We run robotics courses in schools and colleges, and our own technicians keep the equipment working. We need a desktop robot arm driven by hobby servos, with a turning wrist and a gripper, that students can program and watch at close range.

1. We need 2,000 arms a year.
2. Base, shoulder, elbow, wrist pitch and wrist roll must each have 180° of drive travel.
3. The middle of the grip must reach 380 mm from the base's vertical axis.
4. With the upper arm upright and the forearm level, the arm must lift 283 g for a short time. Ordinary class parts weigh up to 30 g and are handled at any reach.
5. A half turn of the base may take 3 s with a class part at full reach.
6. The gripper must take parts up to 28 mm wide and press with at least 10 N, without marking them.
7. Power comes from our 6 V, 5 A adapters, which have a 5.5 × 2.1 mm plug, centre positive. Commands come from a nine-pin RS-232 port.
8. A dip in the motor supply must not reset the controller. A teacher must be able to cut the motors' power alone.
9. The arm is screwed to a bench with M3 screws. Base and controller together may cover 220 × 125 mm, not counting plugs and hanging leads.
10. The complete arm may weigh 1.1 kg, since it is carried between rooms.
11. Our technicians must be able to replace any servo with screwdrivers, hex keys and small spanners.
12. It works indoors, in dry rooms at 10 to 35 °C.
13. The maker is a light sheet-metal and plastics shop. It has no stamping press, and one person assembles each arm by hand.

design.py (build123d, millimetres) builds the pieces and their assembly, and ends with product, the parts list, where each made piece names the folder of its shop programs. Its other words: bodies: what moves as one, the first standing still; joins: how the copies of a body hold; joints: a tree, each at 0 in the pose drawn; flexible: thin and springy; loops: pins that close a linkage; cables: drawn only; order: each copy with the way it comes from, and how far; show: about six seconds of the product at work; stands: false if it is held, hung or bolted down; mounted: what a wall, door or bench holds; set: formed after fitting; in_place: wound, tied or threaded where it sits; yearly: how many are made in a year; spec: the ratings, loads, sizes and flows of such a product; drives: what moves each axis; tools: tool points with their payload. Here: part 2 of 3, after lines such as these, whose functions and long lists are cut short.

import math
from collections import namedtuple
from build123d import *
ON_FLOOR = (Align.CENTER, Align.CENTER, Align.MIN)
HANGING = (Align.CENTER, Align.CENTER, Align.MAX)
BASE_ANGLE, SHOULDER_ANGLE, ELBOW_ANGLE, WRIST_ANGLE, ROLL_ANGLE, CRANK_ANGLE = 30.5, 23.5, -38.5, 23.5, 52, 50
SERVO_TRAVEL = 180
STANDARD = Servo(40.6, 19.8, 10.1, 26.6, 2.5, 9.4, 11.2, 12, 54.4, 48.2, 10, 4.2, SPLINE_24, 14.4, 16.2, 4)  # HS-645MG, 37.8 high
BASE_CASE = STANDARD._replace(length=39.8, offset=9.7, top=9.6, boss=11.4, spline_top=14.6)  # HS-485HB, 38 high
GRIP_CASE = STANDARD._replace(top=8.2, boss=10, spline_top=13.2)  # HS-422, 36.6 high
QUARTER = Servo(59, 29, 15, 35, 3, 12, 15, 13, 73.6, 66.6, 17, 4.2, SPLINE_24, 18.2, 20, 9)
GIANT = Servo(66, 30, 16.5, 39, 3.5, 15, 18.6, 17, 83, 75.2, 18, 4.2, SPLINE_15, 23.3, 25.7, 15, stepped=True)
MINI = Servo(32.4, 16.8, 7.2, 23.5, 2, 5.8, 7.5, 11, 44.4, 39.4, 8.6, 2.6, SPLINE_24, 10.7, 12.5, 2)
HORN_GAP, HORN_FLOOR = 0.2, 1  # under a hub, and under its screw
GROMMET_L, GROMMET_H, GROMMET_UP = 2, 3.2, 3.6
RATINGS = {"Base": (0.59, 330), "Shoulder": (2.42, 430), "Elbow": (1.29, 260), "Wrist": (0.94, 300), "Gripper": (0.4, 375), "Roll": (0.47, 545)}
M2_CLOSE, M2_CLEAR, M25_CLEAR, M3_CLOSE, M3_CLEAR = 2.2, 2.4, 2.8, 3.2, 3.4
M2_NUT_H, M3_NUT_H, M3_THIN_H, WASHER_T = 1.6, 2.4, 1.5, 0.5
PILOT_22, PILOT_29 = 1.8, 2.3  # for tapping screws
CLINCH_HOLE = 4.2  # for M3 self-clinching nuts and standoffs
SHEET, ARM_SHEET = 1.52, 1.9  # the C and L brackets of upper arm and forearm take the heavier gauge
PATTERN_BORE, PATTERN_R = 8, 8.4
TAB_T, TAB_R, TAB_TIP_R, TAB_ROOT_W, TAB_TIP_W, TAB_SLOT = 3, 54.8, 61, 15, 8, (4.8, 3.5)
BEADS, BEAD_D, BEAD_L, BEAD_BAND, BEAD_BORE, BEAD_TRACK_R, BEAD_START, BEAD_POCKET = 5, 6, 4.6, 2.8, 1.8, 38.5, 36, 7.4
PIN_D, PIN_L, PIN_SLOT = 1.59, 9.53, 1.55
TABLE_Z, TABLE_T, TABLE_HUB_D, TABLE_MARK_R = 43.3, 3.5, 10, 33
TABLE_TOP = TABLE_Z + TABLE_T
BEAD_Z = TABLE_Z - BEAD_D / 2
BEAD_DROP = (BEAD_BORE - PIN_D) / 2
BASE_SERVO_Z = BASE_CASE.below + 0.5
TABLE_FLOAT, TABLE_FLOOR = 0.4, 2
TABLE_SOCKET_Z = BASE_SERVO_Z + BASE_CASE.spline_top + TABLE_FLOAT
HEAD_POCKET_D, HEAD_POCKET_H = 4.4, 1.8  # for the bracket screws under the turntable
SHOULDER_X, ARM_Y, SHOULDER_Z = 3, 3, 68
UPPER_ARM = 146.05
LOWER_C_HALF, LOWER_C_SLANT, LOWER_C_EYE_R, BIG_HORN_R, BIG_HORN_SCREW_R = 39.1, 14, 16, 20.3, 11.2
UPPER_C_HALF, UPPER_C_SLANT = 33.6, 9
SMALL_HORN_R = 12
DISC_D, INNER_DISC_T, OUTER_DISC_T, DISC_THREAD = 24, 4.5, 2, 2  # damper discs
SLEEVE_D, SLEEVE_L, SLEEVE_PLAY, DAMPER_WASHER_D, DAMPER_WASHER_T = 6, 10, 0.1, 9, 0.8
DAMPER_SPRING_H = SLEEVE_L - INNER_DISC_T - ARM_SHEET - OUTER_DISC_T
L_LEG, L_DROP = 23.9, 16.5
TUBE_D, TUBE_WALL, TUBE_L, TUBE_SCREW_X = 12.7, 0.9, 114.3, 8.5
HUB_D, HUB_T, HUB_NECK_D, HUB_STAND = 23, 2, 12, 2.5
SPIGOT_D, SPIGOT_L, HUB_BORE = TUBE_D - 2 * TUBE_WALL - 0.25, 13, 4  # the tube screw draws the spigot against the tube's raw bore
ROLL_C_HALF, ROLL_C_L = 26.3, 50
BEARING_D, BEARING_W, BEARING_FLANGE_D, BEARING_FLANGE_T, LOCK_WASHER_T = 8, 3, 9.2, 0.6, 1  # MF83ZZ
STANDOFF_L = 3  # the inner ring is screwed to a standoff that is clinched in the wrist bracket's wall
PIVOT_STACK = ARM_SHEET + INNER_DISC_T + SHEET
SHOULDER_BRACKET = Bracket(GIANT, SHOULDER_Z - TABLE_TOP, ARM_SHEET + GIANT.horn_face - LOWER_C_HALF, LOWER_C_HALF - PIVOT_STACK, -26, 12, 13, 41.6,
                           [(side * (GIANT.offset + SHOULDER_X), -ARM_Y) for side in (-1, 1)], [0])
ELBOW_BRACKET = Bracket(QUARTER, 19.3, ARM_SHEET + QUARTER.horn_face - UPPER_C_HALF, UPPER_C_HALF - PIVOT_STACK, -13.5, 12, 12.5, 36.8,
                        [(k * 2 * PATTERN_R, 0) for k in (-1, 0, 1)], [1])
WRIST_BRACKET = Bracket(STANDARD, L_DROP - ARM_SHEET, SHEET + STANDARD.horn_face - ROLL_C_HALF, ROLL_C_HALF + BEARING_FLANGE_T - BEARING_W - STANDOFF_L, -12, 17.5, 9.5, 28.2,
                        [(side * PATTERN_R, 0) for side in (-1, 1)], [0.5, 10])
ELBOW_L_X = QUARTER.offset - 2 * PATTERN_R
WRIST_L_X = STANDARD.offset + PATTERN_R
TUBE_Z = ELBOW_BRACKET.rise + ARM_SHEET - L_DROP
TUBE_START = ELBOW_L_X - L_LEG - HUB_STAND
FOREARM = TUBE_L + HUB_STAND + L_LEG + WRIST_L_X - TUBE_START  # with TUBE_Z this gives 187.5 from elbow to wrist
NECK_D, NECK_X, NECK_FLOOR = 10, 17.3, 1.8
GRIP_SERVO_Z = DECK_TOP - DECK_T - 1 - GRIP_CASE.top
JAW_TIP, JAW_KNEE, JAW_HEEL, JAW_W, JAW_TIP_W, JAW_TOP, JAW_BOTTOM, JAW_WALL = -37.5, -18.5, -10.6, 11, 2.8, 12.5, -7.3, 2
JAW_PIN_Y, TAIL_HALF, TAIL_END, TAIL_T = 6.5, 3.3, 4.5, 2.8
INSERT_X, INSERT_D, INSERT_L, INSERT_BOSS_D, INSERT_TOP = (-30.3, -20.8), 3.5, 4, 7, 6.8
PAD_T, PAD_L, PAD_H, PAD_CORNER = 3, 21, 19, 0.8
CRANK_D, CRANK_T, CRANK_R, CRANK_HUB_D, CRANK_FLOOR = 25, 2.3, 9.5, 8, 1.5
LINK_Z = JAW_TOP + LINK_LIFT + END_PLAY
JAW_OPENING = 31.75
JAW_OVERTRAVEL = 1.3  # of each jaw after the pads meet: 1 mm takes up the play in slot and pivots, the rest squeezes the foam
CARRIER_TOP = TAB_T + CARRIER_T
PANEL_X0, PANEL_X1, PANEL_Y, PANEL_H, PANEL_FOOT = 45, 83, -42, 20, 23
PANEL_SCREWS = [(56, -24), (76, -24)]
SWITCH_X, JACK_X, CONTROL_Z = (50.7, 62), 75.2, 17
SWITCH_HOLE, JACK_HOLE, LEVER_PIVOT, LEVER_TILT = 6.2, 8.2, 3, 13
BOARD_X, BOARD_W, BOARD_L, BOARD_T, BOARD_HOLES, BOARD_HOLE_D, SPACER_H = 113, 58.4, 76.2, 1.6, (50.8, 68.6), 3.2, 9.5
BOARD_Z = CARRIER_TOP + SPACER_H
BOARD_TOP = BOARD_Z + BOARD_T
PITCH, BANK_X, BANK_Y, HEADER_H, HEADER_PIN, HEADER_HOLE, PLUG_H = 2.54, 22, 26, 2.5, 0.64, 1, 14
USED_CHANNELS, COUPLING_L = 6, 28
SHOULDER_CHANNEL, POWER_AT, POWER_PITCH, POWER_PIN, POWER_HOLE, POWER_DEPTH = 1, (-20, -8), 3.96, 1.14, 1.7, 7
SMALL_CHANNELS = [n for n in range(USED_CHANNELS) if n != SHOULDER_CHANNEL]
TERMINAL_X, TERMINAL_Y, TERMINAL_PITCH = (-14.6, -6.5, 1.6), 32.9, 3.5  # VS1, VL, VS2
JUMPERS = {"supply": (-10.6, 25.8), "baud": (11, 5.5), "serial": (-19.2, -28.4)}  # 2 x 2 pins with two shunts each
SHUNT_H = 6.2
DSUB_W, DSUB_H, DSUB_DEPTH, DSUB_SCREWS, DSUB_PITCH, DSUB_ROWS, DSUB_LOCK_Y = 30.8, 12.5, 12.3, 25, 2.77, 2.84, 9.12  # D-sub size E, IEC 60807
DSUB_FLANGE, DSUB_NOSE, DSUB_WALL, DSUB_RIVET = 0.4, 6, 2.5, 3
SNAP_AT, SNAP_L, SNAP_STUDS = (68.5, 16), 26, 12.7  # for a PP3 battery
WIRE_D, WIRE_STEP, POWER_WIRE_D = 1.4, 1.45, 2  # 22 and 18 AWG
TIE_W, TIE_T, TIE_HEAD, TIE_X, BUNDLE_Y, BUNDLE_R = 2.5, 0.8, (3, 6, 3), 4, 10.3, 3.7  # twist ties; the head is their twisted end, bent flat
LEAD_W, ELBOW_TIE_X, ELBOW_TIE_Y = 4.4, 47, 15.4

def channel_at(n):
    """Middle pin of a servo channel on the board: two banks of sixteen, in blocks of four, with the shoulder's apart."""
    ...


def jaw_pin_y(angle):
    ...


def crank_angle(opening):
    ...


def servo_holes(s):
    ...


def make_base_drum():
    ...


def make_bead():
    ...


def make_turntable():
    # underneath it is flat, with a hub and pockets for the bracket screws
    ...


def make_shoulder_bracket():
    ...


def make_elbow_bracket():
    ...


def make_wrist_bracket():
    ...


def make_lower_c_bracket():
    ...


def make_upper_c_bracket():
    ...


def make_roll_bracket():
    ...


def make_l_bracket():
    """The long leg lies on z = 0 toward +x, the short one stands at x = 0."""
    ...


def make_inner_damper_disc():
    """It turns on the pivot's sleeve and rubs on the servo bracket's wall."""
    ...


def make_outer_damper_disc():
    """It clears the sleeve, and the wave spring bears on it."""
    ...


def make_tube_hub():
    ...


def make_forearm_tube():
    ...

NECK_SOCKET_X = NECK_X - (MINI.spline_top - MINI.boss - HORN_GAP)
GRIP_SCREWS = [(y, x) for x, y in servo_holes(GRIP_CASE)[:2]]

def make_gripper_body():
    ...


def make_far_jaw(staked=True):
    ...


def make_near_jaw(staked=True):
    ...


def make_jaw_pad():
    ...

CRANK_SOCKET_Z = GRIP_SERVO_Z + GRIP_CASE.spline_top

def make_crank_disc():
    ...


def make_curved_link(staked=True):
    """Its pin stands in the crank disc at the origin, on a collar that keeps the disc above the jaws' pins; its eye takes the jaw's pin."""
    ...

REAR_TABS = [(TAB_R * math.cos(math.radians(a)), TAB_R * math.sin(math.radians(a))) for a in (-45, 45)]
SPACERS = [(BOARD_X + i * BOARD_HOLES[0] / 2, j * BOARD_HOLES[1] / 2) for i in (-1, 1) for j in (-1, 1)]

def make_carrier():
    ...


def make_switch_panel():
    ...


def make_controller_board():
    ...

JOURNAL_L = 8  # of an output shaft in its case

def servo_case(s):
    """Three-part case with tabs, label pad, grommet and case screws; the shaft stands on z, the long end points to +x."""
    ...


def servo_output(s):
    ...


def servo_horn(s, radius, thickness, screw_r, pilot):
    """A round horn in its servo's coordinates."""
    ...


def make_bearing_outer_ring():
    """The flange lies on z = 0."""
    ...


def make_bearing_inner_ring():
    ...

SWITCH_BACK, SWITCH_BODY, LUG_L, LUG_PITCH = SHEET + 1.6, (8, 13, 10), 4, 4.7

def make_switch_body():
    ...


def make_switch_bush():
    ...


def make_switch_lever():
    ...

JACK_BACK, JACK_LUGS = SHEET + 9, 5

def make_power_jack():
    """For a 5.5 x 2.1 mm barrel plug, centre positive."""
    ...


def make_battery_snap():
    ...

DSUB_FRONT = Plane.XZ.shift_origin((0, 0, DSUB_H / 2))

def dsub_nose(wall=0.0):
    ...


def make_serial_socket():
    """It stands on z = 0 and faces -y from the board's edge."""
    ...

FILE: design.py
def make_serial_shell():
    with BuildPart() as shell:
        with BuildSketch(DSUB_FRONT):
            RectangleRounded(DSUB_W, DSUB_H, 1)
        extrude(amount=DSUB_FLANGE)
        extrude(dsub_nose(), DSUB_FLANGE + DSUB_NOSE)
        extrude(dsub_nose(DSUB_FLANGE), DSUB_FLANGE + DSUB_NOSE, mode=Mode.SUBTRACT)
        with BuildSketch(DSUB_FRONT.offset(DSUB_FLANGE)):
            with GridLocations(DSUB_SCREWS, 0, 2, 1):
                RegularPolygon(2.4, 6, major_radius=False)
                Circle(1.2, mode=Mode.SUBTRACT)
        extrude(amount=4.8)
        # the jack screws' bushes rivet the shell to its housing
        with Locations(DSUB_FRONT), GridLocations(DSUB_SCREWS, 0, 2, 1):
            Cylinder(DSUB_RIVET / 2, DSUB_WALL, align=HANGING)
            with Locations((0, 0, -DSUB_WALL)):
                Cylinder(DSUB_RIVET / 2 + 0.7, 0.6, align=HANGING)
    return shell.part


def pin_header(columns, rows):
    with BuildPart() as header:
        Box(columns * PITCH, rows * PITCH - 0.1, HEADER_H, align=ON_FLOOR)
        with Locations((0, 0, -3)), GridLocations(PITCH, PITCH, columns, rows):
            Box(HEADER_PIN, HEADER_PIN, 11.5, align=ON_FLOOR)
    return header.part


def make_jumper_shunt():
    with BuildPart() as shunt:
        Box(2 * PITCH - 0.1, PITCH - 0.1, SHUNT_H, align=ON_FLOOR)
        with GridLocations(PITCH, 0, 2, 1):
            Box(HEADER_PIN - 0.02, HEADER_PIN - 0.02, SHUNT_H, align=ON_FLOOR, mode=Mode.SUBTRACT)
    return shunt.part


def make_servo_plug():
    with BuildPart() as plug:
        Box(3 * PITCH + 0.2, PITCH - 0.06, PLUG_H, align=ON_FLOOR)
        chamfer(plug.edges().filter_by(Axis.Z).group_by(Axis.Y)[0], 0.5)
        with GridLocations(PITCH, 0, 3, 1):
            Box(HEADER_PIN - 0.02, HEADER_PIN - 0.02, 6.5, align=ON_FLOOR, mode=Mode.SUBTRACT)
            with Locations((0, 0, PLUG_H)):
                Hole(0.8, 3)
            with Locations((0, PITCH / 2, 6)):
                Box(1.5, 0.7, 5, mode=Mode.SUBTRACT)
    return plug.part


def make_shoulder_header():
    with BuildPart() as header:
        Box(3 * POWER_PITCH, POWER_DEPTH, HEADER_H, align=ON_FLOOR)
        with Locations((0, 0, -3)), GridLocations(POWER_PITCH, 0, 3, 1):
            Box(POWER_PIN, POWER_PIN, 11.5, align=ON_FLOOR)
    return header.part


def make_shoulder_plug():
    with BuildPart() as plug:
        Box(3 * POWER_PITCH, POWER_DEPTH, PLUG_H, align=ON_FLOOR)
        chamfer(plug.edges().filter_by(Axis.Z).group_by(Axis.Y)[0], 0.5)
        with GridLocations(POWER_PITCH, 0, 3, 1):
            Box(POWER_PIN - 0.02, POWER_PIN - 0.02, 6.5, align=ON_FLOOR, mode=Mode.SUBTRACT)
            with Locations((0, 0, PLUG_H)):
                Hole(0.8, 3)
    return plug.part


def make_extension_coupling():
    """A servo plug in the shroud of an extension lead."""
    with BuildPart() as coupling:
        Box(3 * PITCH + 0.2, PITCH, COUPLING_L)
        with Locations((0, 0, COUPLING_L / 2)):
            Box(9.6, 4, 18, align=HANGING)
        Box(3 * WIRE_STEP + 0.4, WIRE_D + 0.4, COUPLING_L, mode=Mode.SUBTRACT)
    return coupling.part


def make_tube_tie():
    """Round the tube and the leads on its far side."""
    with BuildPart() as tie:
        with BuildSketch() as band:
            for grow, mode in ((TIE_T, Mode.ADD), (0, Mode.SUBTRACT)):
                big, small = TUBE_D / 2 + grow, BUNDLE_R + grow
                lean = math.asin((big - small) / BUNDLE_Y)
                dx, dy = math.cos(lean), math.sin(lean)
                Circle(big, mode=mode)
                with Locations((0, BUNDLE_Y)):
                    Circle(small, mode=mode)
                Polygon((big * dx, big * dy), (small * dx, BUNDLE_Y + small * dy), (-small * dx, BUNDLE_Y + small * dy), (-big * dx, big * dy), align=None, mode=mode)
        extrude(amount=TIE_W / 2, both=True)
        with Locations((-TUBE_D / 2 - 1.7, 2)):
            Box(*TIE_HEAD)
    return tie.part


def make_lead_tie():
    """Pulled tight on four leads of three wires."""
    bundle_r = math.hypot(WIRE_STEP, 1.5 * WIRE_STEP) + WIRE_D / 2
    with BuildPart() as tie:
        Cylinder(bundle_r + TIE_T, TIE_W)
        with Locations((bundle_r + 1.7, 0)):
            Box(*TIE_HEAD)
        Hole(bundle_r)
    return tie.part


def make_elbow_tie():
    """Round the four leads where they lie flat behind the elbow servo."""
    with BuildPart() as tie:
        with BuildSketch():
            SlotOverall(4 * LEAD_W + 2 * TIE_T, WIRE_D + 0.2 + 2 * TIE_T, rotation=90)
            SlotOverall(4 * LEAD_W, WIRE_D + 0.2, rotation=90, mode=Mode.SUBTRACT)
        extrude(amount=TIE_W / 2, both=True)
        with Locations((2.7, 1.4 * LEAD_W)):
            Box(*TIE_HEAD)
    return tie.part


def screw(d, length, head_d, head_h, drive, point=0.0):
    """Pan, button or cap head on z = 0; drive is the size of a hexagon socket, or 0 for a cross."""
    with BuildPart() as part:
        with BuildSketch(Plane.XZ) as section:
            tip = (0.1 * d, point) if point else (0.38 * d, 0.12 * d)
            Polygon((0, -length), (tip[0], -length), (d / 2, tip[1] - length), (d / 2, 0), (head_d / 2, 0), (head_d / 2, head_h), (0, head_h), align=None)
            fillet(section.vertices().sort_by_distance((head_d / 2, head_h, 0))[0], 0.3 if head_h >= d else 0.55 * head_h if not drive else 0.85 * head_h)
        revolve(axis=Axis.Z)
        with BuildSketch(Plane.XY.offset(head_h)):
            if drive:
                RegularPolygon(drive / 2, 6, major_radius=False)
            else:
                Rectangle(0.52 * head_d, 0.13 * head_d)
                Rectangle(0.13 * head_d, 0.52 * head_d)
        extrude(amount=-0.55 * head_h, mode=Mode.SUBTRACT)
    return part.part


def countersunk_screw(d, length, head_d, drive):
    """The head's top lies on z = 0."""
    sink = (head_d - d) / 2
    with BuildPart() as part:
        with BuildSketch(Plane.XZ):
            Polygon((0, -length), (0.4 * d, -length), (d / 2, 0.1 * d - length), (d / 2, -sink), (head_d / 2, 0), (0, 0), align=None)
        revolve(axis=Axis.Z)
        with BuildSketch():
            RegularPolygon(drive / 2, 6, major_radius=False)
        extrude(amount=-0.7 * sink, mode=Mode.SUBTRACT)
    return part.part


def make_clinch_nut():
    with BuildPart() as part:
        Cylinder(6.3 / 2, 1.5, align=ON_FLOOR)
        Cylinder(CLINCH_HOLE / 2, 0.9, align=HANGING)
        Hole(1.5)
    return part.part


def make_pivot_sleeve():
    with BuildPart() as sleeve:
        Cylinder(SLEEVE_D / 2, SLEEVE_L, align=ON_FLOOR)
        chamfer(sleeve.edges().filter_by(GeomType.CIRCLE), 0.3)
        Hole(M3_CLOSE / 2)
    return sleeve.part


def nut(d, flats, height):
    with BuildPart() as part:
        with BuildSketch():
            RegularPolygon(flats / 2, 6, major_radius=False)
        extrude(amount=height)
        with BuildSketch(Plane.XZ):
            edge = flats / 16
            Polygon((0, 0), (flats / 2, 0), (0.6 * flats, edge), (0.6 * flats, height - edge), (flats / 2, height), (0, height), align=None)
        revolve(axis=Axis.Z, mode=Mode.INTERSECT)
        Hole(d / 2)
    return part.part


def ring(bore, d, height, align=ON_FLOOR):
    with BuildPart() as part:
        Cylinder(d / 2, height, align=align)
        Hole(bore / 2)
    return part.part


def make_bead_pin():
    with BuildPart() as pin:
        Cylinder(PIN_D / 2, PIN_L)
        chamfer(pin.edges().filter_by(GeomType.CIRCLE), 0.15)
    return pin.part


# ================================================================ Places

UP, DOWN = Location(), Rot(180, 0, 0)
NEAR, FAR = Rot(90, 0, 0), Rot(-90, 0, 0)  # z toward -y, z toward +y
AHEAD, ASTERN = Rot(0, -90, 0), Rot(0, 90, 0)  # z toward -x, z toward +x

# Each joint twice: as the link before it carries it, and as the link after it does
GROUND = Location()
TABLE = Rot(0, 0, BASE_ANGLE)
SHOULDER = TABLE * Pos(SHOULDER_X, ARM_Y, SHOULDER_Z)
UPPER = SHOULDER * Rot(0, SHOULDER_ANGLE, 0)
ELBOW = UPPER * Pos(0, 0, UPPER_ARM)
FORE = ELBOW * Rot(0, ELBOW_ANGLE, 0)
WRIST = FORE * Pos(-FOREARM, 0, TUBE_Z)
YOKE = WRIST * Rot(0, WRIST_ANGLE, 0)
ROLL = YOKE * Pos(-ROLL_C_L, MINI.offset, 0)
HAND = ROLL * Rot(ROLL_ANGLE, 0, 0) * Pos(-MINI.boss - HORN_GAP - NECK_X, 0, 0)
CRANK = HAND * Rot(0, 0, -CRANK_ANGLE)

BASE_SERVO = Pos(0, 0, BASE_SERVO_Z)
SHOULDER_SERVO = Pos(0, SHOULDER_BRACKET.tab_y, 0) * NEAR
ELBOW_SERVO = Pos(0, ELBOW_BRACKET.tab_y, 0) * NEAR
WRIST_SERVO = Pos(0, WRIST_BRACKET.tab_y, 0) * NEAR
ROLL_SERVO = ROLL * AHEAD * Rot(0, 0, -90)
GRIP_SERVO = HAND * Pos(0, 0, GRIP_SERVO_Z) * Rot(0, 0, 90)
PITCH_SERVOS = [(SHOULDER * SHOULDER_SERVO, GIANT), (FORE * ELBOW_SERVO, QUARTER), (WRIST * WRIST_SERVO, STANDARD)]
SERVO_BOLTS = [(place * Pos(x, y, 0), s.tab) for place, s in PITCH_SERVOS for x, y in servo_holes(s)]

BEAD_PLACES = [Rot(0, 0, BEAD_START + 360 * k / BEADS) * Pos(BEAD_TRACK_R, 0, BEAD_Z) * ASTERN for k in range(BEADS)]
WEB = UPPER * Pos(0, 0, UPPER_ARM / 2)
IDLE_LEGS = [UPPER * Pos(0, LOWER_C_HALF, 0) * FAR * Rot(0, 0, 90), ELBOW * Pos(0, UPPER_C_HALF, 0) * FAR * Rot(0, 0, 90)]
PIVOTS = [SHOULDER * Pos(0, SHOULDER_BRACKET.wall_y, 0) * FAR, FORE * Pos(0, ELBOW_BRACKET.wall_y, 0) * FAR]
WRIST_PIVOT = Pos(0, ROLL_C_HALF, 0) * FAR
L_BRACKETS = [FORE * Pos(ELBOW_L_X - L_LEG, 0, TUBE_Z + L_DROP) * DOWN, WRIST * Pos(WRIST_L_X + L_LEG, 0, L_DROP) * Rot(0, 180, 0)]
HUBS = [place * Pos(0, 0, L_DROP) * AHEAD for place in L_BRACKETS]
# Pairs of M2 screws and what they clamp: the upper arm's webs, then the L brackets' long legs
BRACKET_BOLTS = ([(WEB * Pos(0, y, ARM_SHEET), 2 * ARM_SHEET) for y in (-PATTERN_R, PATTERN_R)]
                 + [(place * Pos(L_LEG + x, 0, 0) * DOWN, ARM_SHEET + SHEET) for place in L_BRACKETS for x in (-PATTERN_R, PATTERN_R)])
HUB_BOLTS = [place * Pos(x, 0, HUB_T) for place in HUBS for x in (-PATTERN_R, PATTERN_R)]
TABLE_BOLTS = [TABLE * Rot(0, 0, 90 * k) * Pos(PATTERN_R, 0, 0) for k in range(4)]
ROLL_BOLTS = [ROLL_SERVO * Pos(x, y, 0) for x, y in servo_holes(MINI)]
# The horn screws work in shear, and go through the whole thickness of the bought horns
HORN_SCREWS = [place * Pos(0, -half, z) * NEAR for place, half in ((ELBOW, UPPER_C_HALF), (YOKE, ROLL_C_HALF)) for z in (-PATTERN_R, PATTERN_R)]

JAW_Y = jaw_pin_y(CRANK_ANGLE)
LINK_ANGLE = math.degrees(math.atan2(JAW_Y - CRANK_R * math.cos(math.radians(CRANK_ANGLE)), -CRANK_R * math.sin(math.radians(CRANK_ANGLE))))
LINKS = [CRANK * Rot(0, 0, turn) * Pos(0, CRANK_R, LINK_Z) * Rot(0, 0, CRANK_ANGLE + LINK_ANGLE) for turn in (0, 180)]
JAWS = [(HAND * Pos(0, side * (JAW_Y - JAW_PIN_Y), 0), side) for side in (1, -1)]
JAW_MID = (JAW_TOP + JAW_BOTTOM) / 2

SWITCHES = [Pos(x, PANEL_Y, CONTROL_Z) * NEAR for x in SWITCH_X]
JACK = Pos(JACK_X, PANEL_Y, CONTROL_Z) * NEAR
SERIAL_PORT = Pos(BOARD_X, -BOARD_L / 2, BOARD_TOP)
JUMPER_PLACES = [Pos(BOARD_X + x, y, BOARD_TOP) for x, y in JUMPERS.values()]
CHANNELS = [Pos(BOARD_X, 0, BOARD_TOP) * Pos(*channel_at(n)) for n in range(USED_CHANNELS)]


# ================================================================ Wiring

def spot(frame, *point):
    return (frame * Pos(*point)).position


def way(frame, *direction):
    return (spot(frame, *direction) - frame.position).normalized()


X, Y, Z = (1, 0, 0), (0, 1, 0), (0, 0, 1)
Stop = namedtuple("Stop", "body at across heading")


def stop(body, frame, at, across=Y, heading=None, step=WIRE_STEP):
    """A point that a lead passes; its three wires lie side by side along across."""
    return Stop(body, spot(frame, *at), way(frame, *across) * step, heading and way(frame, *heading))


def grommet(body, servo_place, s, side=1):
    return stop(body, servo_place, (s.offset - s.length / 2 - GROMMET_L, 0, GROMMET_UP - s.below), (0, side, 0), (-1, 0, 0))


def into_plug(channel):
    return [stop("base", CHANNELS[channel], (0, 0, HEADER_H + PLUG_H), X, (0, 0, -1), POWER_PITCH if channel == SHOULDER_CHANNEL else PITCH)]


WRIST_GAP, ELBOW_GAP = [(b.servo.width / 2 + b.rise - SHEET) / 2 for b in (WRIST_BRACKET, ELBOW_BRACKET)]  # midway between servo and plate


def along_tube(lane):
    """Wrist, gripper and roll leads: under the wrist bracket, round the L brackets, along the tube and over the elbow servo."""
    under, low, tube_y = 16.2 - LEAD_W * lane, WIRE_STEP * (1 - lane), TUBE_D / 2 + 2.6
    wrist_tie, elbow_tie = WRIST_L_X + L_LEG + HUB_STAND + TIE_X, TUBE_START - TIE_X
    return [stop("forearm", WRIST, (-11, under, WRIST_GAP), Y, X), stop("forearm", WRIST, (30.5, under, WRIST_GAP), Y, X),
            stop("forearm", WRIST, (41.5, 15.4, 5 + low), Y, (1, 0, -0.7)), stop("forearm", WRIST, (wrist_tie, BUNDLE_Y + 0.4, low), Y, (1, -0.6, -0.2)),
            stop("forearm", WRIST, (wrist_tie + 14, tube_y, low), Y, X), stop("forearm", FORE, (TUBE_START - TUBE_L / 2 - 10, tube_y - 1, TUBE_Z + 4.5 + low), Y, X),
            stop("forearm", FORE, (elbow_tie - 14, tube_y, TUBE_Z + low), Y, X), stop("forearm", FORE, (elbow_tie, BUNDLE_Y + 0.4, TUBE_Z + low), Y, (1, 0.6, 0.1)),
            stop("forearm", FORE, (-24.5, 15.4, TUBE_Z + 4 + low), Y, (1, 0, 0.8)), stop("forearm", FORE, (-14.5, ELBOW_TIE_Y + LEAD_W * (0.5 - lane), ELBOW_GAP), Y, X)]


# The free loop from the elbow to the board: body, middle of the bundle, room between the leads across and in depth
# It hangs in the arm's plane and is 370 mm long; the farthest reach, over the shoulder servo, takes 340
LOOP = [("upper arm", (118, 74, 203), 0, WIRE_STEP), ("turntable", (145, 105, 165), LEAD_W, 1.5), ("base", (179, 128, 100), 0, WIRE_STEP),
        ("base", (180, 120, 67), 0, 3.3), ("base", (167, 89, 40), 1, 1.6), ("base", (149, 60, 35), 0, WIRE_STEP), ("base", (119, 29, 40), 2.4, 2)]
LOOP_LINE = [spot(FORE, 52, 14, 14), *[Vector(at) for _, at, _, _ in LOOP], spot(CHANNELS[3], 4, 0, 25)]
LOOP_PLANES = [Plane(b, x_dir=heading.cross(Vector(Y)), z_dir=heading) for a, b, c in zip(LOOP_LINE, LOOP_LINE[1:], LOOP_LINE[2:])
               for heading in [(b - a).normalized() + (c - b).normalized()]]
COUPLED = 3
LEAD_TIES = [LOOP_PLANES[k].location * Rot(0, 0, head) for k, head in ((0, 180), (2, -90), (5, 90))]
COUPLINGS = [LOOP_PLANES[COUPLED].location * Pos(0, (lane - 1.5) * LOOP[COUPLED][3], 0) for lane in (0, 2)]


def free_loop(lane):
    """Lane 0 is the roll lead, 1 the gripper's, 2 the wrist's and 3 the elbow's."""
    stops = [stop("forearm", FORE, (ELBOW_TIE_X, ELBOW_TIE_Y + LEAD_W * (lane - 1.5), ELBOW_GAP), Y, X), stop("forearm", FORE, (60.5 - lane, 8 + 3.2 * lane, 10.5), (0.5, 1, 0.5))]
    for k, ((body, _, wide, deep), plane) in enumerate(zip(LOOP, LOOP_PLANES)):
        for along in (-COUPLING_L / 2, COUPLING_L / 2) if k == COUPLED else (0,):
            stops.append(stop(body, plane.location, ((lane - 1.5) * wide, (lane - 1.5) * deep, along), X, None if wide else Z))
    return stops


LEADS = [
    # channel 0, base: round the servo inside the drum, out by the notch and up through the carrier
    [grommet("base", BASE_SERVO, BASE_CASE), stop("base", GROUND, (-21, -10, 4), (-1, 0, 0), (0, -1, 0)), stop("base", GROUND, (-10, -20, 4), (0, -1, 0), X),
     stop("base", GROUND, (24, -17, 3), (0.4, -1, 0)), stop("base", GROUND, (40, -2, 1.8), (0.5, -1, 0)), stop("base", GROUND, (49, 0, 1.8), (0, -1, 0), X),
     stop("base", GROUND, (54.5, 0, 8), (0, -1, 0), Z), stop("base", GROUND, (59, 9, 24), (0.6, -1, 0)), stop("base", GROUND, (73, 21, 33), (0.5, -0.5, -0.5)),
     stop("base", GROUND, (84, 26, 40), (0, -0.5, 1), X), *into_plug(0)],
    # channel 1, shoulder: under its servo to the rear
    [grommet("turntable", SHOULDER * SHOULDER_SERVO, GIANT), stop("turntable", SHOULDER, (-27.5, 18.5, -6), (-1, 0.4, 0.5)),
     stop("turntable", SHOULDER, (-23, 10, -14.5), (-1, 0.6, 0)), stop("turntable", SHOULDER, (-14, 9, -17.4), (0, -1, 0), X),
     stop("turntable", SHOULDER, (50, 12, -17.4), (0, -1, 0), X), stop("turntable", GROUND, (58, 62, 38), (1, -0.5, 0)), stop("turntable", GROUND, (62, 62, 14), X),
     stop("turntable", GROUND, (62, 41, 16), X), stop("turntable", GROUND, (62.5, 27, 36), (1, 0, -0.3)), stop("base", GROUND, (76, 23.5, 45.5), (0, 0.5, 1)),
     stop("base", GROUND, (82, 4, 42), (1, 0.5, 0)), *into_plug(1)],
    # channel 2, elbow
    [grommet("forearm", FORE * ELBOW_SERVO, QUARTER), stop("forearm", FORE, (-24.5, 21.5, 8), (0.7, 1, 0.4), (0, 1, 3)), stop("forearm", FORE, (-14.5, 22, ELBOW_GAP), Y, X), *free_loop(3), *into_plug(2)],
    # channel 3, wrist pitch
    [grommet("forearm", WRIST * WRIST_SERVO, STANDARD), stop("forearm", WRIST, (-24.5, 17.5, 8), (1, 0.8, 0.4), (1, 1, 3)), *along_tube(0), *free_loop(2), *into_plug(3)],
    # channel 4, gripper: a loop under the wrist gives slack for roll and pitch
    [grommet("hand", GRIP_SERVO, GRIP_CASE, -1), stop("hand", HAND, (8.5, -21.5, -25.5), (0.4, 0, 0.7)), stop("roll bracket", YOKE, (-53, 14, -38), (0, 1, 0.5)),
     stop("roll bracket", YOKE, (-30, 23, -34), Y), stop("roll bracket", YOKE, (-7, 26, -38), Y), stop("forearm", WRIST, (0, 19, -25), Y),
     stop("forearm", WRIST, (-14, 13, -15), Y), stop("forearm", WRIST, (-19.5, 12, 2), Y), *along_tube(1), *free_loop(1), *into_plug(4)],
    # channel 5, roll
    [grommet("roll bracket", ROLL_SERVO, MINI), stop("roll bracket", YOKE, (-30, 23.5, -11.5), (1, -0.1, 0.25), (-0.1, -0.3, -1)), stop("roll bracket", YOKE, (-27, 15, -22), (1, 0.5, 0)),
     stop("roll bracket", YOKE, (-20, 6, -19), (0.3, 1, 0)), stop("forearm", WRIST, (-19.5, 6.5, 2), Y), *along_tube(2), *free_loop(0), *into_plug(5)],
]


def sections(lead):
    """A lead that runs into a coupling ends there, and an extension lead goes on from its other end."""
    inside = [k for k, s in enumerate(lead) if any(abs((s.at - place.position).length - COUPLING_L / 2) < 0.01 for place in COUPLINGS)]
    return [lead[:inside[0] + 1], lead[inside[1]:]] if inside else [lead]


def cable(d, finish, stops, offset=0):
    points = [s.at + s.across * offset for s in stops]
    chords = [(b - a).normalized() for a, b in zip(points, points[1:])]
    headings = [s.heading or (before + after).normalized() for s, before, after in zip(stops, chords[:1] + chords, chords + chords[-1:])]
    return {"d": d, "finish": finish, "through": [[s.body, list(p), list(h)] for s, p, h in zip(stops, points, headings)]}


def on_base(point, heading=None):
    return stop("base", GROUND, point, heading=heading)


def power_wire(d, finish, start, middle, end):
    return cable(d, finish, [start, *map(on_base, middle), *end])


def switch_lug(k, lug, heading):
    return on_base((SWITCH_X[k], PANEL_Y + SWITCH_BACK + SWITCH_BODY[2] + LUG_L, CONTROL_Z + LUG_PITCH * lug), (0, heading, 0))


def jack_lug(side):
    return on_base((JACK_X + JACK_LUGS / 2 * side, PANEL_Y + JACK_BACK + LUG_L, CONTROL_Z), Y)


def snap_lead(side):
    return on_base((SNAP_AT[0] + side, SNAP_AT[1] + SNAP_L / 2, CARRIER_TOP + 1.5), Y)


def terminal(k, side):
    """The way out from under the board's rear edge and round into the terminal's mouth."""
    x, y = BOARD_X + TERMINAL_X[k] + side * TERMINAL_PITCH / 2, TERMINAL_Y + 4.5
    low, high = CARRIER_TOP + 1.2, BOARD_TOP + 4.5
    return [on_base((x, y + 2, low), Y), on_base((x, y + 9, (low + high) / 2), Z), on_base((x, y + 2, high), (0, -1, 0)), on_base((x, y, high), (0, -1, 0))]


RED, BLACK, YELLOW = "#c8231e plastic", "black plastic", "#f2c21a plastic"
POWER_WIRES = [
    power_wire(POWER_WIRE_D, RED, jack_lug(-1), [(76, 0, 16), (78, 21, 15), (69, 32, 15), (59.5, 21, 16), (60.5, -4, 20)], [switch_lug(1, 1, -1)]),
    power_wire(POWER_WIRE_D, RED, switch_lug(1, 0, 1), [(58, 2, 11), (59, 28, 9), (72, 38, 9), (86, 27, 11), (100, 26, 10)], terminal(0, 1)),
    power_wire(POWER_WIRE_D, BLACK, jack_lug(1), [(81, -4, 10), (92, 16, 7.5)], terminal(0, -1)),
    power_wire(WIRE_D, RED, snap_lead(-1), [(63, 36, 12), (56, 28, 17), (54, 6, 21)], [switch_lug(0, 1, -1)]),
    power_wire(WIRE_D, RED, switch_lug(0, 0, 1), [(53, -12, 12), (62, -5, 8.5), (79, -1, 13), (108, 16, 11)], terminal(1, 1)),
    power_wire(WIRE_D, BLACK, snap_lead(1), [(75, 34, 7.5), (84, 22, 8), (103, 21, 12.5)], terminal(1, -1)),
]

if __name__ == "__main__":
    bead, bead_pin, l_bracket, tube_hub, curved_link, jaw_pad = make_bead(), make_bead_pin(), make_l_bracket(), make_tube_hub(), make_curved_link(), make_jaw_pad()
    inner_disc, outer_disc = make_inner_damper_disc(), make_outer_damper_disc()
    clinch_nut, sleeve = make_clinch_nut(), make_pivot_sleeve()
    damper_spring, damper_washer = ring(SLEEVE_D + 0.4, DAMPER_WASHER_D, DAMPER_SPRING_H), ring(M3_CLOSE, DAMPER_WASHER_D, DAMPER_WASHER_T)
    switch_body, switch_bush, switch_lever = make_switch_body(), make_switch_bush(), make_switch_lever()
    header, plug, coupling = pin_header(3, 1), make_servo_plug(), make_extension_coupling()
    jumper_header, shunt = pin_header(2, 2), make_jumper_shunt()
    tube_tie, lead_tie = make_tube_tie(), make_lead_tie()
    m2x6, m2x8, m2_nut = screw(2, 6, 4, 1.6, 0), screw(2, 8, 4, 1.6, 0), nut(2, 4, M2_NUT_H)
    sunk_m2x6 = countersunk_screw(2, 6, 4.48, 1.3)
    m25x6, m3x8, m3x10 = screw(2.5, 6, 5, 2.1, 0), screw(3, 8, 5.6, 2.4, 0), screw(3, 10, 5.6, 2.4, 0)
    button_m3x6, button_m3x14, cap_m3x6, cap_m3x8 = screw(3, 6, 5.7, 1.65, 2), screw(3, 14, 5.7, 1.65, 2), screw(3, 6, 5.5, 3, 2.5), screw(3, 8, 5.5, 3, 2.5)
    tapping_22, tapping_29 = screw(2.2, 6.5, 4.2, 1.83, 0, 1.76), screw(2.9, 9.5, 5.5, 2.41, 0, 2.32)
    m3_nut, thin_nut, washer = nut(3, 5.5, M3_NUT_H), nut(3, 5.5, M3_THIN_H), ring(3.2, 7, WASHER_T)
    spacer, switch_nut, insert = nut(3, 6.35, SPACER_H), nut(6, 8, 1.6), ring(2.5, INSERT_D, INSERT_L, HANGING)
    assembly = Compound(children=[
        GROUND * make_base_drum(),  # Base drum-1
        *[Pos(0, 0, BEAD_DROP) * place * bead_pin for place in BEAD_PLACES],  # Bead pin
        *[place * bead for place in BEAD_PLACES],  # Bead
        BASE_SERVO * servo_case(BASE_CASE),  # Base servo-1
        TABLE * BASE_SERVO * servo_output(BASE_CASE),  # Base servo output-1
        *[BASE_SERVO * Pos(x, y, 0) * DOWN * tapping_29 for x, y in servo_holes(BASE_CASE)],  # Tab screw
        TABLE * make_turntable(),  # Turntable-1
        TABLE * Pos(0, 0, TABLE_SOCKET_Z + TABLE_FLOOR) * m25x6,  # Spline screw-1
        SHOULDER * Pos(GIANT.offset, 0, -SHOULDER_BRACKET.rise) * make_shoulder_bracket(),  # Shoulder bracket-1
        *[place * Pos(0, 0, TABLE_Z + HEAD_POCKET_H) * DOWN * m2x6 for place in TABLE_BOLTS],  # Turntable screw
        *[place * Pos(0, 0, TABLE_TOP + SHEET) * m2_nut for place in TABLE_BOLTS],  # Turntable nut
        SHOULDER * SHOULDER_SERVO * servo_case(GIANT),  # Shoulder servo-1

        UPPER * SHOULDER_SERVO * servo_output(GIANT),  # Shoulder servo output-1
        UPPER * SHOULDER_SERVO * servo_horn(GIANT, BIG_HORN_R, 5, BIG_HORN_SCREW_R, PILOT_29),  # Shoulder horn-1
        UPPER * SHOULDER_SERVO * Pos(0, 0, GIANT.spline_top + HORN_FLOOR) * m3x8,  # Shoulder spline screw-1
        *[UPPER * Pos(0, -LOWER_C_HALF, z) * NEAR * tapping_29 for z in (-BIG_HORN_SCREW_R, BIG_HORN_SCREW_R)],  # Shoulder horn screw
        WEB * Rot(0, 180, 0) * make_lower_c_bracket(),  # Lower C bracket-1
        WEB * make_upper_c_bracket(),  # Upper C bracket-1
        *[place * Pos(0, 0, -ARM_SHEET - INNER_DISC_T) * inner_disc for place in IDLE_LEGS],  # Inner damper disc
        *[place * outer_disc for place in IDLE_LEGS],  # Outer damper disc
        *[place * Pos(x, 0, OUTER_DISC_T) * m2x8 for place in IDLE_LEGS for x in (-PATTERN_R, PATTERN_R)],  # Damper screw
        *[place * DOWN * clinch_nut for place in PIVOTS],  # Pivot nut
        *[place * Pos(0, 0, SHEET) * sleeve for place in PIVOTS],  # Pivot sleeve
        *[place * Pos(0, 0, PIVOT_STACK + OUTER_DISC_T) * damper_spring for place in PIVOTS],  # Damper spring
        *[place * Pos(0, 0, SHEET + SLEEVE_L) * damper_washer for place in PIVOTS],  # Damper washer
        *[place * Pos(0, 0, SHEET + SLEEVE_L + DAMPER_WASHER_T) * button_m3x14 for place in PIVOTS],  # Pivot screw
        FORE * Pos(QUARTER.offset, 0, ELBOW_BRACKET.rise) * Rot(0, 180, 0) * make_elbow_bracket(),  # Elbow bracket-1
        FORE * ELBOW_SERVO * servo_case(QUARTER),  # Elbow servo-1
        ELBOW * ELBOW_SERVO * servo_output(QUARTER),  # Elbow servo output-1
        ELBOW * ELBOW_SERVO * servo_horn(QUARTER, SMALL_HORN_R, 2.2, PATTERN_R, PILOT_22),  # Elbow horn-1
        ELBOW * ELBOW_SERVO * Pos(0, 0, QUARTER.spline_top + HORN_FLOOR) * m25x6,  # Spline screw-2
        *[place * l_bracket for place in L_BRACKETS],  # L bracket
        *[place * tube_hub for place in HUBS],  # Tube hub
        HUBS[0] * Pos(0, 0, HUB_STAND) * make_forearm_tube(),  # Forearm tube-1
        *[place * Pos(TUBE_D / 2, 0, HUB_STAND + TUBE_SCREW_X) * ASTERN * button_m3x6 for place in HUBS],  # Tube screw
        *[place * m2x6 for place, grip in BRACKET_BOLTS],  # Bracket screw
        *[place * Pos(0, 0, -grip) * DOWN * m2_nut for place, grip in BRACKET_BOLTS],  # Bracket nut
        *[place * sunk_m2x6 for place in HUB_BOLTS],  # Hub screw
        *[place * Pos(0, 0, -HUB_T - ARM_SHEET) * DOWN * m2_nut for place in HUB_BOLTS],  # Hub nut
        WRIST * Pos(STANDARD.offset, 0, WRIST_BRACKET.rise) * Rot(0, 180, 0) * make_wrist_bracket(),  # Wrist bracket-1
        WRIST * WRIST_SERVO * servo_case(STANDARD),  # Wrist servo-1
        YOKE * WRIST_SERVO * servo_output(STANDARD),  # Wrist servo output-1
        YOKE * WRIST_SERVO * servo_horn(STANDARD, SMALL_HORN_R, 2.2, PATTERN_R, PILOT_22),  # Wrist horn-1
        YOKE * WRIST_SERVO * Pos(0, 0, STANDARD.spline_top + HORN_FLOOR) * m25x6,  # Spline screw-3
        *[place * tapping_22 for place in HORN_SCREWS],  # Horn screw
        *[place * Pos(0, 0, tab) * washer for place, tab in SERVO_BOLTS],  # Servo washer
        *[place * Pos(0, 0, tab + WASHER_T) * m3x10 for place, tab in SERVO_BOLTS],  # Servo screw
        *[place * Pos(0, 0, -SHEET) * DOWN * Rot(0, 0, 30) * m3_nut for place, tab in SERVO_BOLTS],  # Servo nut
        YOKE * WRIST_PIVOT * make_bearing_outer_ring(),  # Wrist bearing outer ring-1
        WRIST * WRIST_PIVOT * make_bearing_inner_ring(),  # Wrist bearing inner ring-1
        WRIST * WRIST_PIVOT * Pos(0, 0, BEARING_FLANGE_T) * ring(3.1, 5.6, LOCK_WASHER_T),  # Lock washer-1
        WRIST * WRIST_PIVOT * Pos(0, 0, BEARING_FLANGE_T + LOCK_WASHER_T) * m3x8,  # Bearing screw-1
        WRIST * Pos(0, WRIST_BRACKET.wall_y, 0) * FAR * ring(3, CLINCH_HOLE, STANDOFF_L),  # Bearing nut-1
        YOKE * Pos(-ROLL_C_L, 0, 0) * ASTERN * make_roll_bracket(),  # Roll bracket-1
        ROLL_SERVO * servo_case(MINI),  # Roll servo-1
        ROLL_SERVO * Rot(0, 0, -ROLL_ANGLE) * servo_output(MINI),  # Roll servo output-1
        *[place * Pos(0, 0, -SHEET) * DOWN * m2x6 for place in ROLL_BOLTS],  # Roll servo screw
        *[place * Pos(0, 0, MINI.tab) * Rot(0, 0, 30) * m2_nut for place in ROLL_BOLTS],  # Roll servo nut
        HAND * make_gripper_body(),  # Gripper body-1
        HAND * Pos(NECK_SOCKET_X - NECK_FLOOR, 0, 0) * AHEAD * m25x6,  # Spline screw-4
        GRIP_SERVO * servo_case(GRIP_CASE),  # Gripper servo-1
        CRANK * Pos(0, 0, GRIP_SERVO_Z) * servo_output(GRIP_CASE),  # Gripper servo output-1
        *[HAND * Pos(x, y, GRIP_SERVO_Z) * DOWN * tapping_29 for x, y in GRIP_SCREWS],  # Tab screw
        CRANK * make_crank_disc(),  # Crank disc-1
        CRANK * Pos(0, 0, CRANK_SOCKET_Z + CRANK_FLOOR) * m25x6,  # Spline screw-5
        *[place * curved_link for place in LINKS],  # Curved link
        JAWS[0][0] * make_far_jaw(),  # Far jaw-1
        JAWS[1][0] * make_near_jaw(),  # Near jaw-1
        *[place * Pos(JAW_TIP + 0.2 + PAD_L / 2, 0, JAW_MID) * Rot(90 * side, 0, 0) * jaw_pad for place, side in JAWS],  # Jaw pad
        *[place * Pos(x, side * INSERT_TOP, JAW_MID) * Rot(-90 * side, 0, 0) * insert for place, side in JAWS for x in INSERT_X],  # Jaw insert
        Pos(0, 0, TAB_T) * make_carrier(),  # Carrier-1
        *[Pos(x, y, CARRIER_TOP) * button_m3x6 for x, y in REAR_TABS],  # Carrier screw
        *[Rot(0, 0, a) * Pos(TAB_R, 0, 0) * thin_nut for a in (-45, 45)],  # Carrier nut
        *[Pos(x, y, CARRIER_TOP) * spacer for x, y in SPACERS],  # Spacer
        *[Pos(x, y, TAB_T) * DOWN * cap_m3x6 for x, y in SPACERS],  # Spacer screw
        Pos(BOARD_X, 0, BOARD_Z) * make_controller_board(),  # Controller board-1
        *[Pos(x, y, BOARD_TOP) * cap_m3x6 for x, y in SPACERS],  # Board screw
        SERIAL_PORT * make_serial_socket(),  # Serial socket-1
        SERIAL_PORT * make_serial_shell(),  # Serial shell-1
        *[CHANNELS[n] * header for n in SMALL_CHANNELS],  # Servo header
        *[CHANNELS[n] * Pos(0, 0, HEADER_H) * plug for n in SMALL_CHANNELS],  # Servo plug
        CHANNELS[SHOULDER_CHANNEL] * make_shoulder_header(),  # Shoulder header-1
        CHANNELS[SHOULDER_CHANNEL] * Pos(0, 0, HEADER_H) * make_shoulder_plug(),  # Shoulder plug-1
        *[place * jumper_header for place in JUMPER_PLACES],  # Jumper header
        *[place * Pos(0, side * PITCH / 2, HEADER_H) * shunt for place in JUMPER_PLACES for side in (-1, 1)],  # Jumper shunt
        Pos(0, 0, CARRIER_TOP) * make_switch_panel(),  # Switch panel-1
        *[Pos(x, y, TAB_T) * DOWN * cap_m3x8 for x, y in PANEL_SCREWS],  # Panel screw
        *[Pos(x, y, CARRIER_TOP + SHEET) * m3_nut for x, y in PANEL_SCREWS],  # Panel nut
        *[place * switch_body for place in SWITCHES],  # Switch body
        *[place * switch_bush for place in SWITCHES],  # Switch bush
        *[place * Pos(0, 0, LEVER_PIVOT) * Rot(LEVER_TILT, 0, 0) * switch_lever for place in SWITCHES],  # Switch lever
        *[place * switch_nut for place in SWITCHES],  # Switch nut
        JACK * make_power_jack(),  # Power jack-1
        JACK * nut(8, 11, 2),  # Jack nut-1
        Pos(*SNAP_AT, CARRIER_TOP) * make_battery_snap(),  # Battery snap-1
        *[place * Pos(0, 0, HUB_STAND + TIE_X) * turn * tube_tie for place, turn in zip(HUBS, (DOWN, UP))],  # Tube tie
        FORE * Pos(ELBOW_TIE_X, ELBOW_TIE_Y, ELBOW_GAP) * AHEAD * make_elbow_tie(),  # Elbow tie-1
        *[place * lead_tie for place in LEAD_TIES],  # Lead tie
        *[place * coupling for place in COUPLINGS],  # Extension coupling
    ])


# ================================================================ Product

def names(piece, *numbers):
    return [f"{piece}-{n}" for n in numbers]


def put(copies, frame=GROUND, direction=Z, travel=30):
    return {"put": [copies] if isinstance(copies, str) else copies, "from": list(way(frame, *direction)), "travel": travel}


def put_along(copies, frame, *moves):
    return {"put": [copies] if isinstance(copies, str) else copies, "path": [list(spot(frame, *move) - frame.position) for move in moves]}


def hinge(name, on, moves, frame, axis, **more):
    return {"name": name, "type": "hinge", "on": on, "moves": moves, "at": list(frame.position), "axis": list(way(frame, *axis)), **more}


def travel(angle, middle=0):
    return [middle - SERVO_TRAVEL / 2 - angle, middle + SERVO_TRAVEL / 2 - angle]


def made(folder, material, finish):
    return {"folder": folder, "material": material, "finish": finish}


def tapped(d, pitch, z0, z1, male=False):
    return [{"male": male, "d": d, "pitch": pitch, "from": [0, 0, z0], "to": [0, 0, z1]}]


def servo_pieces(name, unit, s, grams, output_finish="white plastic"):
    return {name: {"bought": unit, "material": "PA6-GF30", "finish": "#1d1d20 plastic", "grams": grams - 2},
            f"{name} output": {"bought": unit, "finish": output_finish, "grams": 2, "threads": tapped(s.spline.screw, s.spline.pitch, s.spline_top, s.spline_top - JOURNAL_L)}}


def drive(joint, servo):
    """Peak is the catalogue's stall torque at 6 V."""
    stall, speed = RATINGS[servo]
    # A hobby servo has no continuous rating: half of stall, at 25% duty, stands for one
    return {"joint": joint, "by": [f"{servo} servo-1", f"{servo} servo output-1"], "rated": stall / 2, "peak": stall, "speed": speed, "brake": False}


def pitch_servo(name, first, frame, side):
    """Into its bracket from the open side, then four screws and nuts, and only then the horn."""
    bolts = range(first, first + 4)
    return [put([f"{name} servo-1", f"{name} servo output-1"], frame, side, 40),
            *[step for n in bolts for step in screw_set(f"servo bolt {n}", frame, NEARSIDE, f"Servo screw-{n}", f"Servo washer-{n}")],
            put(names("Servo nut", *bolts), frame, Y, 8), put(f"{name} horn-1", frame, NEARSIDE, 12)]


def screw_set(name, frame, direction, bolt, *rings):
    """A screw goes in as one with what is threaded on it."""
    return [{"group": name, "steps": [put(bolt), *[put(copy, frame, [-c for c in direction], 15) for copy in rings]]}, put(f"@{name}", frame, direction, 20)]


def idle_pivot(n, frame):
    return screw_set(f"pivot {n}", frame, Y, *[f"{piece}-{n}" for piece in ("Pivot screw", "Damper washer", "Damper spring", "Pivot sleeve")])


ANODISED = "#232326 anodised"
BLACK_PLASTIC, STEEL, DARK_STEEL = "#1f1f22 plastic", "zinc steel", "blackened steel"
BACK, NEARSIDE, BELOW = (-1, 0, 0), (0, -1, 0), (0, 0, -1)
GRIP_RANGE = [crank_angle(JAW_OPENING) - CRANK_ANGLE, crank_angle(-2 * JAW_OVERTRAVEL) - CRANK_ANGLE]
JAW_RANGE = [PAD_T + JAW_PIN_Y - JAW_OVERTRAVEL - JAW_Y, JAW_OPENING / 2 + PAD_T + JAW_PIN_Y - JAW_Y]
ALL_BEADS, ALL_JUMPERS, ALL_SHUNTS = range(1, BEADS + 1), range(1, len(JUMPERS) + 1), range(1, 2 * len(JUMPERS) + 1)
SWITCH_UNIT = "miniature toggle switch SPDT 6 A 28 V"
SERIAL_UNIT = "D-sub socket 9 pole, right angle, with jack screws"
BEARING_UNIT = "flanged ball bearing MF83ZZ 3 x 8 x 3"

product = {
    "name": "Desktop servo arm with wrist roll",
    "yearly": 2000,
    "pieces": {
        "Base drum": made("base_drum", "ABS", BLACK_PLASTIC),
        "Bead": made("bead", "acetal (POM)", BLACK_PLASTIC),
        "Turntable": made("turntable", "ABS", BLACK_PLASTIC),
        "Shoulder bracket": made("shoulder_bracket", "aluminium 5052-H32", ANODISED),
        "Lower C bracket": made("lower_c_bracket", "aluminium 5052-H32", ANODISED),
        "Upper C bracket": made("upper_c_bracket", "aluminium 5052-H32", ANODISED),
        "Inner damper disc": {**made("inner_damper_disc", "PC", BLACK_PLASTIC),
                              "threads": [{"male": False, "d": DISC_THREAD, "pitch": 0.4, "from": [x, 0, INNER_DISC_T], "to": [x, 0, 0]} for x in (-PATTERN_R, PATTERN_R)]},
        "Outer damper disc": made("outer_damper_disc", "PC", BLACK_PLASTIC),
        "Elbow bracket": made("elbow_bracket", "aluminium 5052-H32", ANODISED),
        "L bracket": made("l_bracket", "aluminium 5052-H32", ANODISED),
        "Tube hub": {**made("tube_hub", "aluminium 6061-T6", "aluminium"),
                     "threads": [{"male": False, "d": 3, "pitch": 0.5, "from": [x, 0, HUB_STAND + TUBE_SCREW_X], "to": [-x, 0, HUB_STAND + TUBE_SCREW_X]} for x in [SPIGOT_D / 2]]},
        "Forearm tube": made("forearm_tube", "aluminium 6061-T6", "aluminium"),
        "Wrist bracket": made("wrist_bracket", "aluminium 5052-H32", ANODISED),
        "Roll bracket": made("roll_bracket", "aluminium 5052-H32", ANODISED),
        "Gripper body": made("gripper_body", "acetal (POM)", BLACK_PLASTIC),
        "Far jaw": {**made("far_jaw", "ABS", BLACK_PLASTIC), "set": True},
        "Near jaw": {**made("near_jaw", "ABS", BLACK_PLASTIC), "set": True},
        "Jaw pad": made("jaw_pad", "foam", "#a9a9a6 plastic"),
        "Crank disc": made("crank_disc", "acetal (POM)", BLACK_PLASTIC),
        "Curved link": {**made("curved_link", "acetal (POM)", BLACK_PLASTIC), "set": True},
        "Carrier": made("carrier", "PC", BLACK_PLASTIC),
        "Switch panel": made("switch_panel", "aluminium 5052-H32", ANODISED),
        "Controller board": made("controller_board", "FR4", "#2f6b4a plastic"),
        **servo_pieces("Base servo", "hobby servo HS-485HB 6 V 0.59 N m", BASE_CASE, 45, "black plastic"),
        **servo_pieces("Shoulder servo", "hobby servo HS-805BB 6 V 2.42 N m", GIANT, 152),
        **servo_pieces("Elbow servo", "hobby servo HS-755HB 6 V 1.29 N m", QUARTER, 110, "black plastic"),
        **servo_pieces("Wrist servo", "hobby servo HS-645MG 6 V 0.94 N m", STANDARD, 55, "brass"),
        **servo_pieces("Roll servo", "hobby servo HS-225MG 6 V 0.47 N m", MINI, 31, DARK_STEEL),
        **servo_pieces("Gripper servo", "hobby servo HS-422 6 V 0.40 N m", GRIP_CASE, 46),
        "Shoulder horn": {"bought": "round servo horn 41 mm, 15 teeth", "material": "PA6", "finish": "white plastic"},
        "Elbow horn": {"bought": "round servo horn 24 mm, 24 teeth", "material": "PA6", "finish": "white plastic"},
        "Wrist horn": {"bought": "round servo horn 24 mm, 24 teeth", "material": "PA6", "finish": "white plastic"},
        "Bead pin": {"bought": "dowel pin 1/16 x 3/8 inch", "material": "stainless steel 304", "finish": "stainless steel"},
        "Wrist bearing outer ring": {"bought": BEARING_UNIT, "material": "bearing steel 100Cr6", "finish": "steel"},
        "Wrist bearing inner ring": {"bought": BEARING_UNIT, "material": "bearing steel 100Cr6", "finish": "steel"},
        "Pivot sleeve": {"bought": "spacer sleeve 3.2 x 6 x 10", "material": "brass C360", "finish": "nickel"},
        "Damper spring": {"bought": "crest-to-crest wave spring 6.4 x 9, 3 mm free, 12 N at 1.6 mm", "material": "stainless spring steel 301", "finish": "stainless steel", "grams": 0.1},
        "Damper washer": {"bought": "large washer ISO 7093 M3", "material": "mild steel S235", "finish": STEEL},
        "Lock washer": {"bought": "spring lock washer DIN 7980 M3", "material": "spring steel", "finish": STEEL},
        **{name: {"bought": size, "finish": finish} for name, size, finish in [
            ("Tab screw", "TAPPING 2.9x9.5", STEEL), ("Spline screw", "ISO7045 M2.5x6", DARK_STEEL), ("Shoulder spline screw", "ISO7045 M3x8", DARK_STEEL),
            ("Turntable screw", "ISO7045 M2x6", DARK_STEEL), ("Turntable nut", "ISO4032 M2", DARK_STEEL), ("Shoulder horn screw", "TAPPING 2.9x9.5", STEEL),
            ("Damper screw", "ISO7045 M2x8", DARK_STEEL), ("Pivot screw", "ISO7380 M3x14", STEEL), ("Pivot nut", "CLINCH M3", STEEL),
            ("Tube screw", "ISO7380 M3x6", DARK_STEEL), ("Bracket screw", "ISO7045 M2x6", DARK_STEEL),
            ("Bracket nut", "ISO4032 M2", DARK_STEEL), ("Hub screw", "ISO10642 M2x6", DARK_STEEL), ("Hub nut", "ISO4032 M2", DARK_STEEL),
            ("Horn screw", "TAPPING 2.2x6.5", DARK_STEEL), ("Servo washer", "ISO7089 M3", STEEL), ("Servo screw", "ISO7045 M3x10", STEEL),
            ("Servo nut", "ISO4032 M3", STEEL), ("Bearing screw", "ISO7045 M3x8", STEEL), ("Bearing nut", "STANDOFF M3x3", STEEL),
            ("Roll servo screw", "ISO7045 M2x6", DARK_STEEL), ("Roll servo nut", "ISO4032 M2", DARK_STEEL), ("Jaw insert", "INSERT M2.5x4", "brass"),
            ("Carrier screw", "ISO7380 M3x6", DARK_STEEL), ("Carrier nut", "ISO4035 M3", STEEL), ("Spacer screw", "ISO4762 M3x6", DARK_STEEL),
            ("Board screw", "ISO4762 M3x6", DARK_STEEL), ("Panel screw", "ISO4762 M3x8", DARK_STEEL), ("Panel nut", "ISO4032 M3", DARK_STEEL)]},
        "Spacer": {"bought": "hexagon spacer M3 x 9.5, female", "material": "aluminium 6061-T6", "finish": ANODISED, "threads": tapped(3, 0.5, 0, SPACER_H)},
        "Serial socket": {"bought": SERIAL_UNIT, "material": "PBT-GF30", "finish": "black plastic"},
        "Serial shell": {"bought": SERIAL_UNIT, "material": "steel DC01", "finish": STEEL},
        "Servo header": {"bought": "pin header 1 x 3, 2.54 mm, 3 A", "material": "PBT-GF30", "finish": "black plastic"},
        "Servo plug": {"bought": "servo plug 3 pole, 2.54 mm, 3 A", "material": "PA6", "finish": "black plastic"},
        "Shoulder header": {"bought": "pin header 1 x 3, 3.96 mm, 7 A", "material": "PBT-GF30", "finish": "white plastic"},
        "Shoulder plug": {"bought": "crimp plug 3 pole, 3.96 mm, 7 A", "material": "PA6", "finish": "white plastic"},
        "Jumper header": {"bought": "pin header 2 x 2, 2.54 mm, 3 A", "material": "PBT-GF30", "finish": "black plastic"},
        "Jumper shunt": {"bought": "jumper shunt 2.54 mm, 3 A", "material": "PBT-GF30", "finish": "black plastic"},
        "Extension coupling": {"bought": "plug and socket of a servo extension lead", "material": "PA6", "finish": "#4a4a52 plastic"},
        "Switch body": {"bought": SWITCH_UNIT, "material": "bakelite", "finish": "#d0303a plastic", "grams": 2.5},
        "Switch bush": {"bought": SWITCH_UNIT, "material": "brass C360", "finish": "chrome", "threads": tapped(6, 0.75, -SHEET, 6.5, True)},
        "Switch lever": {"bought": SWITCH_UNIT, "material": "brass C360", "finish": "chrome"},
        "Switch nut": {"bought": "panel nut M6 x 0.75", "material": "brass C360", "finish": "chrome", "threads": tapped(6, 0.75, 0, 1.6)},
        "Power jack": {"bought": "DC panel jack 5.5 x 2.1 mm, 5 A", "material": "brass C360", "finish": "chrome", "inside": "black plastic", "grams": 4, "threads": tapped(8, 0.75, -SHEET, 3, True)},
        "Jack nut": {"bought": "panel nut M8 x 0.75", "material": "brass C360", "finish": "chrome", "threads": tapped(8, 0.75, 0, 2)},
        "Battery snap": {"bought": "9 V battery snap with leads", "material": "PVC", "finish": "#26302c plastic", "inside": "chrome"},
        **{name: {"bought": "twist tie 2.5 x 100, plastic-coated wire", "material": "PVC", "finish": "black plastic", "flexible": True} for name in ("Tube tie", "Elbow tie", "Lead tie")},
    },
    "bodies": {
        "base": ["Base drum-1"],
        **{f"bead {n}": [f"Bead-{n}"] for n in ALL_BEADS},
        "turntable": ["Turntable-1", "Base servo output-1", "Spline screw-1", "Shoulder bracket-1", "Shoulder servo-1", "Pivot screw-1", "Pivot nut-1", "Pivot sleeve-1", "Damper washer-1", "Damper spring-1",
                      *[copy for piece in ("Turntable screw", "Turntable nut", "Servo washer", "Servo screw", "Servo nut") for copy in names(piece, 1, 2, 3, 4)]],
        "upper arm": ["Lower C bracket-1", "Upper C bracket-1", "Shoulder servo output-1", "Shoulder horn-1", "Shoulder spline screw-1", "Elbow servo output-1", "Elbow horn-1",
                      "Spline screw-2", "Lead tie-1", *names("Damper screw", 1, 2, 3, 4),
                      *[copy for piece in ("Shoulder horn screw", "Horn screw", "Inner damper disc", "Outer damper disc", "Bracket screw", "Bracket nut")
                        for copy in names(piece, 1, 2)]],
        "forearm": ["Forearm tube-1", "Elbow bracket-1", "Elbow servo-1", "Wrist bracket-1", "Wrist servo-1", "Pivot screw-2", "Pivot nut-2", "Pivot sleeve-2", "Damper washer-2", "Damper spring-2",
                    "Wrist bearing inner ring-1", "Lock washer-1", "Bearing screw-1", "Bearing nut-1", "Elbow tie-1",
                    *[copy for piece in ("L bracket", "Tube hub", "Tube screw", "Tube tie") for copy in names(piece, 1, 2)],
                    *names("Bracket screw", 3, 4, 5, 6), *names("Bracket nut", 3, 4, 5, 6), *names("Hub screw", 1, 2, 3, 4), *names("Hub nut", 1, 2, 3, 4),
                    *[copy for piece in ("Servo washer", "Servo screw", "Servo nut") for copy in names(piece, *range(5, 13))]],
        "roll bracket": ["Roll bracket-1", "Wrist servo output-1", "Wrist horn-1", "Spline screw-3", "Wrist bearing outer ring-1", "Roll servo-1", *names("Horn screw", 3, 4),
                         *names("Roll servo screw", 1, 2, 3, 4), *names("Roll servo nut", 1, 2, 3, 4)],
        "hand": ["Gripper body-1", "Roll servo output-1", "Spline screw-4", "Gripper servo-1", *names("Tab screw", 5, 6)],
        "crank": ["Crank disc-1", "Gripper servo output-1", "Spline screw-5"],
        "far link": ["Curved link-1"],
        "near link": ["Curved link-2"],
        "far jaw": ["Far jaw-1", "Jaw pad-1", *names("Jaw insert", 1, 2)],
        "near jaw": ["Near jaw-1", "Jaw pad-2", *names("Jaw insert", 3, 4)],
        "logic lever": ["Switch lever-1"],
        "servo lever": ["Switch lever-2"],
    },
